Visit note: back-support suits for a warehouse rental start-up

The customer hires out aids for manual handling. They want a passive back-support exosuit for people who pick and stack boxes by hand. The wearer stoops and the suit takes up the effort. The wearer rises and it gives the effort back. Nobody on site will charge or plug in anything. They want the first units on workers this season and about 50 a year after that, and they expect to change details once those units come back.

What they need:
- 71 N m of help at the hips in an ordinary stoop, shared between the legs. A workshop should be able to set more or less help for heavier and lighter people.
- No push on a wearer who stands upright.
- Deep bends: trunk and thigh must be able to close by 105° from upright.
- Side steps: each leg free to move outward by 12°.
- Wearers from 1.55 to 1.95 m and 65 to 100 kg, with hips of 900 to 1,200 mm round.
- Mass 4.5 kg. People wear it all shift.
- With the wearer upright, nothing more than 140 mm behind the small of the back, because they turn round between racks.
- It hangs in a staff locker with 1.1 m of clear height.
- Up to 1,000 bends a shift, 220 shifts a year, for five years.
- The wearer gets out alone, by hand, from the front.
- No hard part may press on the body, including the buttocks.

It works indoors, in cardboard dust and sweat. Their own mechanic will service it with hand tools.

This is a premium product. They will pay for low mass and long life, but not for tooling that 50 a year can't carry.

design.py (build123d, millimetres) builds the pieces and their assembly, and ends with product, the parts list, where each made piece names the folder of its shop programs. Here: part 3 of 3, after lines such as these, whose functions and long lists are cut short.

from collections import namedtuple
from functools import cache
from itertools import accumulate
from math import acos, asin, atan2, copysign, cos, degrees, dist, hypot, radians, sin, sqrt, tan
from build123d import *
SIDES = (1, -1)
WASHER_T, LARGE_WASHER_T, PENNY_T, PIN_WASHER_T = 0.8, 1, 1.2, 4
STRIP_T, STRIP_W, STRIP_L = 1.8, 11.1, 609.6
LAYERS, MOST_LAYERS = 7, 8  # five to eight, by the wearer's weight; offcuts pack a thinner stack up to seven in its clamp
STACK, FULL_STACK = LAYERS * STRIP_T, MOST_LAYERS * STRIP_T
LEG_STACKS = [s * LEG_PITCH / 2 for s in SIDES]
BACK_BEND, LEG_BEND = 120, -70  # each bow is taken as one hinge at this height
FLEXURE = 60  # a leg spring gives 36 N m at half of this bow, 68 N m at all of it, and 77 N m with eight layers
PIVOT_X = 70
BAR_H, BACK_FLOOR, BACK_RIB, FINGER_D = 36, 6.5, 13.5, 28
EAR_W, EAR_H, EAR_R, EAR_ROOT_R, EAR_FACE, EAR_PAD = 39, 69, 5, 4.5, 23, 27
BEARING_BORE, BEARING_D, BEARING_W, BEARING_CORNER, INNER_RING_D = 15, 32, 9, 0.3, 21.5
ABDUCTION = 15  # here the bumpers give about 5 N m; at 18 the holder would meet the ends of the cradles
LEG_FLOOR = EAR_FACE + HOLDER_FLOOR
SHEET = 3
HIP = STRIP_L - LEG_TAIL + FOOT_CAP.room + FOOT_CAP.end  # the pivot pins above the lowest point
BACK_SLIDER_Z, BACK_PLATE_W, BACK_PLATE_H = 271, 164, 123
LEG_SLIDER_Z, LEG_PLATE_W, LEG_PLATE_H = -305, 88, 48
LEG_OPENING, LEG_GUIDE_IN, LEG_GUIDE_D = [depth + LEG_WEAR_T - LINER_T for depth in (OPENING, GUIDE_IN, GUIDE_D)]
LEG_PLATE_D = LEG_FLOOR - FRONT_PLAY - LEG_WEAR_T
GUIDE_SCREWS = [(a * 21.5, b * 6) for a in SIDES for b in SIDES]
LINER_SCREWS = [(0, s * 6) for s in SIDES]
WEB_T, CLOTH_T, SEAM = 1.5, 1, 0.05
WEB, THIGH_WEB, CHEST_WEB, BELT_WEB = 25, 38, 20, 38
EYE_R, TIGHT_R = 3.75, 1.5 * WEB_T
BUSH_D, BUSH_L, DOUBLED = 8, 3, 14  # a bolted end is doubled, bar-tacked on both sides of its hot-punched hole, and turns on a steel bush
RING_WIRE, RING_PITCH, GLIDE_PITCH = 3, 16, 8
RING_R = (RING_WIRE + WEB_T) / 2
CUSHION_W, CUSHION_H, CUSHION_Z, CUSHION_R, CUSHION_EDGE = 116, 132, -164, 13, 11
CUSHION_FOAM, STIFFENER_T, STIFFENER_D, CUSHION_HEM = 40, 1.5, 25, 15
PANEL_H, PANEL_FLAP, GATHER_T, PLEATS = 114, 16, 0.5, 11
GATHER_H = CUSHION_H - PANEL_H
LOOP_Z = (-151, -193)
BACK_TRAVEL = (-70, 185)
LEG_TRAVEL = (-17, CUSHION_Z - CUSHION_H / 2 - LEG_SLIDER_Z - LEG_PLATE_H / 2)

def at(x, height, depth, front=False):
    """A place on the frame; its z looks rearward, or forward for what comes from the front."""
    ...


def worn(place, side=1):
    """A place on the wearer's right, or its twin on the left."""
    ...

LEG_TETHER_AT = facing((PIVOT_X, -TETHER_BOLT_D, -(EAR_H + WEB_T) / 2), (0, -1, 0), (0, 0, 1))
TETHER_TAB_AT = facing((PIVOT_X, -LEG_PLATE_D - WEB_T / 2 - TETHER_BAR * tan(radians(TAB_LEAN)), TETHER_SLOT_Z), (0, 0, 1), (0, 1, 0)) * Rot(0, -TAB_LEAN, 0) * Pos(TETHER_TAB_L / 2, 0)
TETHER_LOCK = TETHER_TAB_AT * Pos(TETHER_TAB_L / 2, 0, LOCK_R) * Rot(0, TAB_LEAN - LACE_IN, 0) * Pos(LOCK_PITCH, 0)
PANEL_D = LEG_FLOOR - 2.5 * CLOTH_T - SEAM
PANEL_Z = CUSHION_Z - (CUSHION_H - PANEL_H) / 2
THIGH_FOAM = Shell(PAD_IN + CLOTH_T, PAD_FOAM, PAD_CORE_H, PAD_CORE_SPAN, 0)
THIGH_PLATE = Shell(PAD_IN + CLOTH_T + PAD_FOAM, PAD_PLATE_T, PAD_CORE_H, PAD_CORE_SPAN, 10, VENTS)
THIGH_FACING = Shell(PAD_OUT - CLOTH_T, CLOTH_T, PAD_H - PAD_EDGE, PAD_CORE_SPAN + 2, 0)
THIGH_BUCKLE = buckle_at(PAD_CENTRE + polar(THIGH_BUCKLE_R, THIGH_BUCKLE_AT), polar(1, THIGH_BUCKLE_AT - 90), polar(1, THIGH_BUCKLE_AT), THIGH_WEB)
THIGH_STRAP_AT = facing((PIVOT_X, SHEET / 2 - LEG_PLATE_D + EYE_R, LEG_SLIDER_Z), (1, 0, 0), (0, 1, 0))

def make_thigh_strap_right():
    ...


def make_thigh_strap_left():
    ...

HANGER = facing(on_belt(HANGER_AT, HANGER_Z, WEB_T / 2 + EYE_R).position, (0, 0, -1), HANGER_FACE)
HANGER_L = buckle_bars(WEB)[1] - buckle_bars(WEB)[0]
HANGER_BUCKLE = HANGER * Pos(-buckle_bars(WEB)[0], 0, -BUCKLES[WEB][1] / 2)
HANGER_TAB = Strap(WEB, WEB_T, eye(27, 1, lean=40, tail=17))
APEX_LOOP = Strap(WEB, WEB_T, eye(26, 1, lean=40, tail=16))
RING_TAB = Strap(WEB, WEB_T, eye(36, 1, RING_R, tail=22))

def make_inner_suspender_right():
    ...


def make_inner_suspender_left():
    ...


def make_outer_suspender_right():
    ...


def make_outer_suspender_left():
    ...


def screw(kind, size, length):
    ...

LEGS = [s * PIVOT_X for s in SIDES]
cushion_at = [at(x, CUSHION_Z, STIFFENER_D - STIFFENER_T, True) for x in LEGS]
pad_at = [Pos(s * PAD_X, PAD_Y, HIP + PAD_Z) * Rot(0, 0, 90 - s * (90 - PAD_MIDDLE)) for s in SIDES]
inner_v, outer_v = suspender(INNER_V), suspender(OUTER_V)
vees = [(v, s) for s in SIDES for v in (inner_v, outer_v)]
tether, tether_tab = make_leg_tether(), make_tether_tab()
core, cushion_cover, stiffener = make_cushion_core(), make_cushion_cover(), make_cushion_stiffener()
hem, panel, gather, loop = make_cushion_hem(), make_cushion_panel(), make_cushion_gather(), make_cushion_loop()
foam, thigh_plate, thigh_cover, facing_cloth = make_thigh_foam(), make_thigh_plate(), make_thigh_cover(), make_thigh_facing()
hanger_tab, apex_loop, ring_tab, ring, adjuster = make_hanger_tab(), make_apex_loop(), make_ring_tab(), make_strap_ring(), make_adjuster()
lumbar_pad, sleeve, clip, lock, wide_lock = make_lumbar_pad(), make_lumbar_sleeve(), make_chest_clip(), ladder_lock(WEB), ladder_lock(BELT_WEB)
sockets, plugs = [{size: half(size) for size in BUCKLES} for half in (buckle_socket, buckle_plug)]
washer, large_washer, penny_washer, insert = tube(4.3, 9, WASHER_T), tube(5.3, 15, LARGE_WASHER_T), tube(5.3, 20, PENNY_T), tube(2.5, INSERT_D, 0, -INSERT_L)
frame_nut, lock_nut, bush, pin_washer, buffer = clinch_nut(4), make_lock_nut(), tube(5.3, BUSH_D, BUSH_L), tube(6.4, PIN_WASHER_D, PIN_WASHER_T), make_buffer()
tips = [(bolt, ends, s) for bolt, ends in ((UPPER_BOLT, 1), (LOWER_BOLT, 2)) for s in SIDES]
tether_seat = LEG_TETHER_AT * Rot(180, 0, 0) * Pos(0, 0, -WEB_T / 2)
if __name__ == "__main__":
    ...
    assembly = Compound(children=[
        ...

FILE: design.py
        *[at(x + k, LEG_SLIDER_Z + y, LEG_PLATE_D - SHEET, True) * screw("sunk", 3, 12) for x in LEGS for k, y in GUIDE_SCREWS],  # Guide screw
        *[at(x + k, LEG_SLIDER_Z + y, LEG_PLATE_D + LEG_GUIDE_D) * screw("sunk", 2, 12) for x in LEGS for k, y in LINER_SCREWS],  # Liner screw
        *[worn(LEG_TETHER_AT, s) * tether for s in SIDES],  # Leg tether
        *[worn(TETHER_TAB_AT, s) * tether_tab for s in SIDES],  # Tether tab
        *[worn(TETHER_LOCK, s) * lock for s in SIDES],  # Tether lock
        *[worn(tether_seat, s) * bush for s in SIDES],  # Strap bush
        *[worn(tether_seat * Pos(0, 0, BUSH_L), s) * large_washer for s in SIDES],  # Tether washer
        *[worn(tether_seat * Pos(0, 0, BUSH_L + LARGE_WASHER_T), s) * screw("button", 5, 12) for s in SIDES],  # Tether bolt
        *[place * core for place in cushion_at],  # Cushion core
        *[place * Pos(0, 0, -STIFFENER_T) * stiffener for place in cushion_at],  # Cushion stiffener
        *[place * cushion_cover for place in cushion_at],  # Cushion cover
        *[at(x, CUSHION_Z, STIFFENER_D) * hem for x in LEGS],  # Cushion hem
        *[at(x, PANEL_Z, PANEL_D, True) * panel for x in LEGS],  # Cushion panel
        *[at(x, PANEL_Z + (PANEL_H + GATHER_H) / 2, STIFFENER_D + CLOTH_T + GATHER_T / 2) * gather for x in LEGS],  # Cushion gather
        *[at(x + k, z, LEG_FLOOR + STACK + CLOTH_T / 2, True) * loop for x in LEGS for k in LEG_STACKS for z in LOOP_Z],  # Cushion loop
        *[place * Rot(0, 0, -THIGH_FOAM.span / 2) * foam for place in pad_at],  # Thigh foam
        *[place * Rot(0, 0, -THIGH_PLATE.span / 2) * thigh_plate for place in pad_at],  # Thigh plate
        *[place * Rot(turn, 0, 0) * thigh_cover for place in pad_at for turn in (0, 180)],  # Thigh cover
        *[place * Rot(0, 0, -THIGH_FACING.span / 2) * facing_cloth for place in pad_at],  # Thigh facing
        worn(THIGH_STRAP_AT) * make_thigh_strap_right(),  # Thigh strap right-1
        worn(THIGH_STRAP_AT, -1) * make_thigh_strap_left(),  # Thigh strap left-1
        *[worn(THIGH_BUCKLE, s) * sockets[THIGH_WEB] for s in SIDES],  # Thigh buckle socket
        *[worn(THIGH_BUCKLE, s) * plugs[THIGH_WEB] for s in SIDES],  # Thigh buckle plug
        *[worn(HANGER * Pos(-HANGER_TAB.fore[0].run, 0, -EYE_R), s) * hanger_tab for s in SIDES],  # Hanger tab
        *[worn(HANGER_BUCKLE, s) * sockets[WEB] for s in SIDES],  # Hanger buckle socket
        *[worn(HANGER_BUCKLE, s) * plugs[WEB] for s in SIDES],  # Hanger buckle plug
        *[worn(HANGER * Pos(HANGER_L + APEX_LOOP.fore[0].run, 0, -EYE_R) * Rot(0, 0, 180), s) * apex_loop for s in SIDES],  # Apex loop
        worn(inner_v[1]) * make_inner_suspender_right(),  # Inner suspender right-1
        worn(inner_v[1], -1) * make_inner_suspender_left(),  # Inner suspender left-1
        worn(outer_v[1]) * make_outer_suspender_right(),  # Outer suspender right-1
        worn(outer_v[1], -1) * make_outer_suspender_left(),  # Outer suspender left-1
        *[worn(v[2], s) * adjuster for v, s in vees],  # Suspender adjuster
        *[worn(v[3] * Pos(RING_PITCH / 2, 0, 0), s) * ring for v, s in vees],  # Suspender ring
        *[worn(v[3] * Pos(RING_PITCH + RING_TAB.fore[0].run, 0, -RING_R) * Rot(0, 0, 180), s) * ring_tab for v, s in vees],  # Ring tab
    ])

    def copies(piece, *numbers):
        return [f"{piece}-{n}" for n in numbers]

    def span(piece, count, leg=0):
        """The copies of a piece of which each leg has so many; the right leg's come first."""
        return copies(piece, *range(leg * count + 1, (leg + 1) * count + 1))

    def made(material, finish, **more):
        return {"material": material, "finish": finish, **more}

    def sold(name, material, finish, grams, **more):
        return {"bought": name, "material": material, "finish": finish, "grams": grams, **more}

    def put(names, way=None, travel=40):
        return {"put": names, "from": way, "travel": travel} if way else {"put": names}

    def threaded(*names):
        return [{"put": [name], "in_place": "threaded"} for name in names]

    REAR, FRONT, UP, DOWN = [0, -1, 0], [0, 1, 0], [0, 0, 1], [0, 0, -1]
    ALU, STRONG_ALU = "aluminium 6061-T6", "aluminium 7075-T6"
    BLACK, BLUE, NAVY, GREY = "#1c1c1e anodised", "#22389a anodised", "#3b4560 fabric", "#8d8583 fabric"
    WEBBING, PACK, PACK_WEB, NYLON = "#222222 fabric", "#4a4848 fabric", "#55524e fabric", "#1a1a1a plastic"
    BELT, HARNESS = "hiking pack hip belt, padded, 806 to 1321 mm", "frame pack shoulder harness with chest strap"
    STRIPS = f"pultruded carbon fibre strips {STRIP_T} x {STRIP_W} x {STRIP_L}"
    shop = {  # "fabric" is nylon cloth or polyester webbing and "foam" is EVA
        "Hip block": made(STRONG_ALU, BLACK), "Back clamp plate": made(ALU, "#8a1616 anodised"), "Leg clamp plate": made(ALU, "#8fa3dc anodised"),
        "Leg holder": made(STRONG_ALU, BLUE), "Stop tab": made(ALU, BLACK), "Pivot pin": made("alloy steel 42CrMo4", "blackened steel"),
        "Bumper": made("rubber NR", "black rubber"), "Belt plate": made(ALU, BLACK),
        "Hip cover": made("PA12", "#22389a plastic"), "Leg cover": made("PA12", "#22389a plastic"), "Slider cover": made("PA12", NYLON),
        **{f"{cap} cap {half}": made("PA12", NYLON) for cap in ("Back", "Tail", "Foot") for half in ("front", "rear")},
        "Back plate": made(ALU, BLACK), "Guide bracket": made(ALU, BLACK), "Leg slider plate": made(ALU, BLACK), "Leg guide": made(ALU, BLACK),
        **{f"Frame bar {side}": made(STRONG_ALU, "#38383b paint") for side in ("right", "left")},
        **{name: made("PTFE", "white plastic") for name in ("Back liner", "Back wear strip", "Leg liner", "Leg wear strip")},
        "Thigh plate": made("aluminium 5052-H32", "aluminium"), "Cushion stiffener": made("ABS", "#8d8583 plastic"),
        "Thigh foam": made("foam", "dark grey foam"), "Cushion core": made("foam", "dark grey foam"), "Lumbar pad": made("foam", GREY),
        **{name: made("fabric", GREY) for name in ("Thigh cover", "Cushion cover", "Cushion hem", "Cushion gather")},
        **{name: made("fabric", NAVY) for name in ("Thigh facing", "Cushion panel", "Lumbar sleeve")},
        **{name: made("fabric", WEBBING) for name in ("Back tether", "Leg tether", "Tether tab", "Hanger tab", "Apex loop", "Ring tab")},
        "Cushion loop": made("fabric", "#3c3c3c fabric"),
        **{f"{name} {side}": made("fabric", WEBBING) for name in ("Thigh strap", "Outer suspender", "Inner suspender") for side in ("right", "left")},
    }
    screws = {  # those "with thread lock" are bought with a locking patch; the others get liquid thread lock, unless they have a lock nut
        "Keeper screw with thread lock": "ISO7380 M4x8", "Keeper washer": "ISO7089 M4", "Pin rear screw": "ISO4762 M3x12", "Pin screw with thread lock": "ISO7380 M6x14",
        "Tab screw": "ISO4762 M4x12", "Outer tab screw": "ISO7380 M4x16", "Back clamp screw": "ISO4762 M3x22", "Leg clamp screw": "ISO4762 M4x18",
        "Cover screw": "ISO10642 M2x12", "Liner screw": "ISO10642 M2x12", "Cap screw": "ISO4762 M2.5x20", "Cap insert": "INSERT M2.5x4", "Slider buffer": "FOOT 10x3",
        "Belt plate screw": "ISO10642 M3x8", "Belt bolt": "ISO7380 M5x14", "Top belt bolt": "ISO7380 M5x14", "Clinch nut": "CLINCH M5", "Tether bolt": "ISO7380 M5x12",
        "Bracket screw": "ISO10642 M3x16", "Guide screw": "ISO10642 M3x12", "Frame screw with thread lock": "ISO7380 M4x12", "Frame washer": "ISO7089 M4",
        "Frame nut": "CLINCH M4", "Slider cover screw": "ISO7380 M4x14", "Upper strap bolt": "ISO7380 M5x18", "Lower strap bolt": "ISO7380 M5x20", "Strap nut": "ISO7040 M5",
    }
    belt = {
        "Belt wrap": sold(BELT, "fabric", "#524e4d fabric", 190), "Belt padding": sold(BELT, "foam", "#5d5959 fabric", 130),
        **{f"Belt webbing {side}": sold(BELT, "fabric", PACK_WEB, 16) for side in ("right", "left")},
        "Belt ladder lock": sold(BELT, "pom", "#4a4848 plastic", 4), "Belt side lock": sold(BELT, "pom", "#4a4848 plastic", 3),
        "Belt buckle socket": sold(BELT, "pom", "#555354 plastic", 7), "Belt buckle plug": sold(BELT, "pom", "#555354 plastic", 6),
    }
    harness = {
        "Harness yoke": sold(HARNESS, "foam", "#505050 fabric", 120),
        **{f"{name} {side}": sold(HARNESS, material, finish, grams) for side in ("right", "left") for name, material, finish, grams in (
            ("Shoulder pad", "foam", PACK, 65), ("Load lifter", "fabric", PACK_WEB, 12), ("Shoulder trim", "fabric", "#66605e fabric", 4), ("Lower strap", "fabric", "#3a3835 fabric", 14))},
        "Harness ladder lock": sold(HARNESS, "pom", "#333333 plastic", 3), "Chest clip": sold(HARNESS, "pom", "#707070 plastic", 2),
        "Chest strap": sold(HARNESS, "fabric", PACK_WEB, 6),
        "Chest buckle socket": sold(HARNESS, "pom", "#a8a6a6 plastic", 2), "Chest buckle plug": sold(HARNESS, "pom", "#a8a6a6 plastic", 2),
    }
    stock = {
        "Back springs": sold(f"42 {STRIPS}, in 6 stacks of {LAYERS}", "carbon fibre", "#3d3c3e plastic", 42 * 19),
        "Leg springs": sold(f"14 {STRIPS}, in 2 stacks of {LAYERS}", "carbon fibre", "#2a2a2b plastic", 14 * 19),
        **{f"Bearing {ring} ring": sold("angular contact ball bearing 7002 B-2RS, 15 x 32 x 9, universally matched, light preload", "bearing steel 100Cr6", "steel", grams)
           for ring, grams in (("outer", 20), ("inner", 11))},
        **{f"{name} washer": sold("large or penny washer ISO7093 M5, 15 x 1, zinc steel", "mild steel", "zinc steel", 1.21) for name in ("Strap", "Tether")},
        "Pin washer": sold("hardened thick washer M6, 18 x 4", "steel C45", "blackened steel", 7),
        "Strap bush": sold("round spacer M5 x 3, plain, outside 8, zinc steel", "mild steel", "zinc steel", 0.66),
        "Belt washer": sold("large or penny washer M5, 20 x 1.2, zinc steel", "mild steel", "zinc steel", 2.75),
        **{f"{name} buckle {half}": sold(f"side-release buckle {size} mm, acetal, black", "pom", "black plastic", grams)
           for name, size, grams in (("Thigh", THIGH_WEB, 6), ("Hanger", WEB, 3)) for half in ("socket", "plug")},
        "Suspender adjuster": sold("tri-glide 25 mm, acetal, black", "pom", "black plastic", 2),
        "Tether lock": sold("ladder lock 25 mm, acetal, black", "pom", "black plastic", 3),
        "Suspender ring": sold("rectangular loop 25 mm, acetal, black", "pom", "black plastic", 1),
    }
    twins = ("Belt ladder lock", "Belt side lock", "Chest clip")
    belt_copies, harness_copies = [[c for name in unit for c in span(name, 4 if name == "Harness ladder lock" else 2 if name in twins else 1)] for unit in (belt, harness)]

    strap_bolts = span("Upper strap bolt", 2) + span("Lower strap bolt", 2)

    bodies = {
        "pelvis": ["Hip block-1"],
        "back": ["Back springs-1", "Back cap front-1", "Back cap rear-1", *span("Cap screw", 7), *span("Cap insert", 7)],
        "back slider": ["Back plate-1", *span("Guide bracket", 2), *span("Back wear strip", 2), *span("Back liner", 2), *span("Bracket screw", 8),
                        "Frame bar right-1", "Frame bar left-1", *span("Frame nut", 8), *span("Frame washer", 4), *span("Frame screw with thread lock", 4), "Slider cover-1",
                        *span("Slider cover screw", 4), *span("Strap bush", 6), *span("Strap washer", 4), *strap_bolts, *span("Strap nut", 4), *harness_copies],
    }
    joints = [
        {"name": "back flexure", "type": "hinge", "on": "pelvis", "moves": "back", "at": [0, -BACK_FLOOR - STACK / 2, HIP + BACK_BEND], "axis": [-1, 0, 0],
         "range": [0, FLEXURE], "flexes": "Back springs-1", "after": {"back slide": 120}},
        {"name": "back slide", "type": "slide", "on": "back", "moves": "back slider", "at": [0, -BACK_FLOOR - STACK / 2, HIP + BACK_SLIDER_Z], "axis": UP,
         "range": list(BACK_TRAVEL), "holds_by": "load"},
    ]
    joins = [[f"Cap insert-{n}", "Back cap rear-1", "press"] for n in range(1, 8)] + [["Clinch nut-1", "Belt plate-1", "press"]]
    joins += [[nut, "Back plate-1", "press"] for nut in span("Frame nut", 8)]
    joins += [["Back cap front-1", "Back springs-1", "glue"], *[[c, "Hip block-1", "glue"] for c in span("Slider buffer", 2)]]
    slings = [["Back tether-1", "pelvis", "back slider"]]
    order = [
        put(["Hip block-1"]),
        put(copies("Bearing outer ring", 1, 3) + copies("Bearing inner ring", 1, 3), REAR),
        put(copies("Bearing outer ring", 2, 4) + copies("Bearing inner ring", 2, 4), REAR),
        put(span("Keeper washer", 4), REAR), put(span("Keeper screw with thread lock", 4), REAR),
        put(["Back springs-1"], REAR), put(["Back clamp plate-1"], REAR), put(span("Back clamp screw", 14), REAR),
        put(["Hip cover-1"], REAR), put(span("Cover screw", 6), REAR), put(span("Slider buffer", 2), UP),
    ]
    late, bends, stops = [], [], [{"joint": "back slide", "at": BACK_TRAVEL[0], "between": ["Frame bar right-1", "Slider buffer-1"]}]
    for leg, (side, s) in enumerate(zip(("right", "left"), SIDES)):
        def own(piece, count=1):
            return span(piece, count, leg)

        def one(piece):
            return f"{piece}-{leg + 1}"

        x, other = s * PIVOT_X, ("left", "right")[leg]
        tail, foot = [[7 + 3 * (leg + 2 * k) + n for n in (1, 2, 3)] for k in (0, 1)]
        cover_screws = copies("Cover screw", *[6 + 4 * leg + n for n in (1, 2, 3, 4)])
        thigh_strap, inner_leg, outer_leg = [f"{name} {side}-1" for name in ("Thigh strap", "Inner suspender", "Outer suspender")]
        covers, rings, tabs, adjusters = own("Thigh cover", 2), own("Suspender ring", 2), own("Ring tab", 2), own("Suspender adjuster", 2)
        cushion = [one(f"Cushion {part}") for part in ("core", "stiffener", "cover", "hem", "gather", "panel")]
        bodies |= {
            f"{side} holder": [*map(one, ("Leg holder", "Pivot pin", "Pin rear screw", "Pin washer", "Pin screw with thread lock", "Leg clamp plate", "Leg cover", "Tail cap front", "Tail cap rear")),
                               *own("Bearing inner ring", 2), *own("Leg clamp screw", 6), *cover_screws, *copies("Cap screw", *tail), *copies("Cap insert", *tail)],
            f"{side} leg": [*map(one, ("Leg springs", "Foot cap front", "Foot cap rear")), *copies("Cap screw", *foot), *copies("Cap insert", *foot), *cushion, *own("Cushion loop", 4)],
            f"{side} slider": [*map(one, ("Leg slider plate", "Leg wear strip", "Leg liner", "Leg guide", "Tether tab", "Tether lock")), *own("Guide screw", 4), *own("Liner screw", 2)],
            f"{side} thigh pad": [*map(one, ("Thigh foam", "Thigh plate", "Thigh facing", "Thigh buckle socket", "Thigh buckle plug", "Hanger buckle socket", "Hanger buckle plug", "Apex loop")),
                                  *covers, thigh_strap, inner_leg, outer_leg, *rings, *tabs, *adjusters],
        }
        stack = -LEG_FLOOR - STACK / 2
        joints += [
            {"name": f"{side} abduction", "type": "hinge", "on": "pelvis", "moves": f"{side} holder", "at": [x, -EAR_FACE + BEARING_W, HIP], "axis": [0, -s, 0],
             "range": [-ABDUCTION, ABDUCTION], "after": {f"{other} abduction": 7, f"{other} pad swing": 35, f"{other} leg flexure": 25}, "holds_by": [f"Bumper-{2 * leg + 1}", one("Leg holder")]},
            {"name": f"{side} leg flexure", "type": "hinge", "on": f"{side} holder", "moves": f"{side} leg", "at": [x, stack, HIP + LEG_BEND], "axis": [1, 0, 0],
             "range": [0, FLEXURE], "flexes": one("Leg springs"), "after": {f"{side} pad swing": FLEXURE}},
            {"name": f"{side} leg slide", "type": "slide", "on": f"{side} leg", "moves": f"{side} slider", "at": [x, stack, HIP + LEG_SLIDER_Z], "axis": UP,
             "range": list(LEG_TRAVEL), "holds_by": "load"},
            # The pad hangs loose on its webbing and goes with the thigh
            {"name": f"{side} pad swing", "type": "hinge", "on": "pelvis", "moves": f"{side} thigh pad", "at": list(worn(HANGER, s).position), "axis": [1, 0, 0],
             "range": [0, FLEXURE], "flexes": one("Hanger tab"), "holds_by": "load"},
        ]
        # The tether is the slider's lower stop. The thigh strap is taut: through it the pad draws the slider along, and bows the spring.
        slings += [[one("Leg tether"), "pelvis", f"{side} slider"], [thigh_strap, f"{side} slider", f"{side} thigh pad"]]
        joins += [[ring, "Hip block-1", "press"] for ring in own("Bearing outer ring", 2)]
        joins += [[one("Pivot pin"), one("Leg holder"), "press"]]
        joins += [[c, one("Tail cap front"), "press"] for c in copies("Cap insert", *tail)] + [[c, one("Foot cap rear"), "press"] for c in copies("Cap insert", *foot)]
        joins += [[one("Cushion core"), one("Cushion stiffener"), "glue"], [one("Thigh foam"), one("Thigh plate"), "glue"], [one("Lumbar pad"), "Belt padding-1", "glue"]]
        joins += [[a, b, "glue"] for a, b in zip(own("Bumper", 2), own("Stop tab", 2))]
        joins += [[one("Foot cap front"), one("Leg springs"), "glue"]]
        bends += [[c, one("Leg holder")] for c in own("Bumper", 2)]
        joins += [[a, b, "sew"] for a, b in (
            (one("Cushion cover"), one("Cushion panel")), (one("Cushion hem"), one("Cushion cover")), (one("Cushion gather"), one("Cushion hem")),
            *[(c, one("Cushion panel")) for c in own("Cushion loop", 4)], covers, *[(c, one("Thigh facing")) for c in (*covers, *tabs, thigh_strap)],
            (one("Apex loop"), inner_leg), (inner_leg, outer_leg), (one("Hanger tab"), "Belt wrap-1"), (one("Lumbar sleeve"), "Belt wrap-1"))]
        joins += [[c, one("Leg springs"), "press"] for c in own("Cushion loop", 4)]
        joins += [[thigh_strap, one("Thigh buckle plug"), "linked"]]  # only laced, so that it can be set
        # No stitch goes through plastic: the webbing is sewn in an eye round a bar.
        joins += [[a, b, "sew"] for a, b in (
            (one("Hanger tab"), one("Hanger buckle socket")), (one("Apex loop"), one("Hanger buckle plug")), *zip(tabs, rings),
            *zip((inner_leg, outer_leg), adjusters), (one("Tether tab"), one("Tether lock")),
            (thigh_strap, one("Thigh buckle socket")))]

        def capped(name, numbers, first, second, way, back):
            return [{"group": f"{side} {name}", "steps": [put([one(first)]), put(copies("Cap insert", *numbers), way, 10)]},
                    put([f"@{side} {name}"], way), put([one(second)], back), put(copies("Cap screw", *numbers), back)]

        for tab, pad, way in zip(own("Stop tab", 2), own("Bumper", 2), (DOWN, UP)):
            order += [{"group": tab, "steps": [put([tab]), put([pad], way, 10)]}, put([f"@{tab}"], REAR)]
        order += [  # the holder's cone is the lead-in that spreads the bumpers
            put(own("Tab screw", 4) + own("Outer tab screw", 4), REAR),
            {"group": f"{side} pivot", "steps": [put([one("Leg holder")]), put([one("Pivot pin")], FRONT), put([one("Pin rear screw")], REAR)]},
            put([f"@{side} pivot"], REAR), put([one("Pin washer")], FRONT), put([one("Pin screw with thread lock")], FRONT),
        ]
        late += [
            put([one("Leg springs")], REAR), put([one("Leg clamp plate")], REAR), put(own("Leg clamp screw", 6), REAR),
            *capped("tail cap", tail, "Tail cap front", "Tail cap rear", FRONT, REAR),
            {"group": f"{side} cushion", "steps": [put(cushion[:1]), put(cushion[1:2], REAR), put(cushion[2:3], FRONT, 60), *[put([c], REAR) for c in cushion[3:]], put(own("Cushion loop", 4), REAR)]},
            put([f"@{side} cushion"], DOWN, 300),
            {"group": f"{side} slider", "steps": [put([one("Leg guide")]), *[put([one(f"Leg {part}")], FRONT) for part in ("liner", "wear strip", "slider plate")],
                                                  put(own("Guide screw", 4), FRONT), put(own("Liner screw", 2), REAR)]},
            put([f"@{side} slider"], DOWN, 120), put([one("Tether lock")], FRONT), *threaded(one("Tether tab"), one("Leg tether")),
            put([f"Strap bush-{7 + leg}"], DOWN, 15), put([one("Tether washer")], DOWN, 15), put([one("Tether bolt")], DOWN, 15),
            *capped("foot cap", foot, "Foot cap rear", "Foot cap front", REAR, FRONT),
            put([one("Leg cover")], REAR), put(cover_screws, REAR),
        ]
        late += [
            {"group": f"{side} thigh pad", "steps": [put([one("Thigh plate")]), put([one("Thigh foam")], UP, 120), put(covers[:1], UP, 70), put(covers[1:], DOWN, 70), put([one("Thigh facing")], UP, 120)]},
            put([f"@{side} thigh pad"], DOWN, 150), put([one("Thigh buckle socket"), one("Thigh buckle plug")], FRONT), *threaded(thigh_strap),
            put([one("Hanger buckle socket"), one("Hanger buckle plug")], FRONT), put(rings + adjusters, FRONT),
            *threaded(one("Hanger tab"), one("Apex loop"), inner_leg, outer_leg, *tabs),
        ]
    order += [
        {"group": "belt plate", "steps": [put(["Belt plate-1"]), put(["Clinch nut-1"], REAR)]},
        put(["@belt plate"], FRONT), put(span("Belt plate screw", 2), FRONT), put(["Belt washer-4"], FRONT), put(["Back tether-1"], UP, 60), put(["Belt washer-5"], FRONT),
        put(belt_copies, FRONT), put(span("Belt washer", 3), FRONT), put(span("Belt bolt", 2) + ["Top belt bolt-1"], FRONT),
        put(span("Lumbar pad", 2), FRONT), put(span("Lumbar sleeve", 2), DOWN, 130),
        *late,
        {"group": "back slider", "steps": [
            put(["Back plate-1"]), put(span("Frame nut", 8), FRONT),
            put(["Frame bar right-1", "Frame bar left-1"], REAR), put(span("Frame washer", 4), REAR), put(span("Frame screw with thread lock", 4), REAR),
            put(span("Back wear strip", 2), REAR), put(span("Back liner", 2), REAR), put(span("Guide bracket", 2), REAR), put(span("Bracket screw", 8), FRONT),
            put(["Slider cover-1"], REAR), put(span("Slider cover screw", 4), REAR)]},
        put(["@back slider"], UP, 420),
        {"group": "back cap", "steps": [put(["Back cap rear-1"]), put(span("Cap insert", 7), REAR, 10)]},
        put(["@back cap"], REAR), put(["Back cap front-1"], FRONT), put(span("Cap screw", 7), FRONT),
        put(harness_copies, UP, 560),
    ]
    bushes = iter(span("Strap bush", 6))
    for k, (bolt, ends, s) in enumerate(tips):
        out = Plane(worn(bolt, s)).z_dir
        order += [put([c], list(out)) for c in (*[next(bushes) for _ in range(ends)], f"Strap washer-{k + 1}", strap_bolts[k])]
        order += [put([f"Strap nut-{k + 1}"], list(-out), 8)]

    def pose(back=0, slide=0, leg=0, leg_slide=0, pad=0):
        legs = {"abduction": 0, "leg flexure": leg, "leg slide": leg_slide, "pad swing": pad}
        return {"back flexure": back, "back slide": slide, **{f"{side} {name}": value for side in ("right", "left") for name, value in legs.items()}}

    # The exoskeleton is passive: it has no drives, cables, boards or supply.
    product = {
        "name": "Passive back-support exoskeleton with carbon leaf springs",
        "yearly": 50,
        "pieces": {**{name: {"folder": name.lower().replace(" ", "_"), **piece} for name, piece in shop.items()},
                   **{name: {"bought": size} for name, size in screws.items()}, **stock, **belt, **harness},
        "bodies": bodies,
        "joins": joins,
        "joints": joints,
        "stops": stops,
        "bends": bends,
        "slings": slings,
        "order": order,
        "show": [{"move": pose(42, 180, 40, LEG_TRAVEL[0], 45), "seconds": 2}, {"move": pose(), "seconds": 1.8},
                 *[{"move": pose() | {"right abduction": a, "left abduction": b}, "seconds": 0.8} for a, b in ((14, 0), (0, 14), (0, 0))]],
        "stands": False,
        "mounted": ["Belt wrap-1", "Belt padding-1"],  # it is worn: the hips hold the belt
        "spec": {"grams": 4500, "loads": [  # 71 N m of help: at the back slider 0.4 m above the clamp, and half of it at each leg slider
            {"on": "Back plate-1", "newtons": 175, "way": FRONT},
            *[{"on": plate, "newtons": 120, "way": FRONT} for plate in span("Leg slider plate", 2)]]},
    }
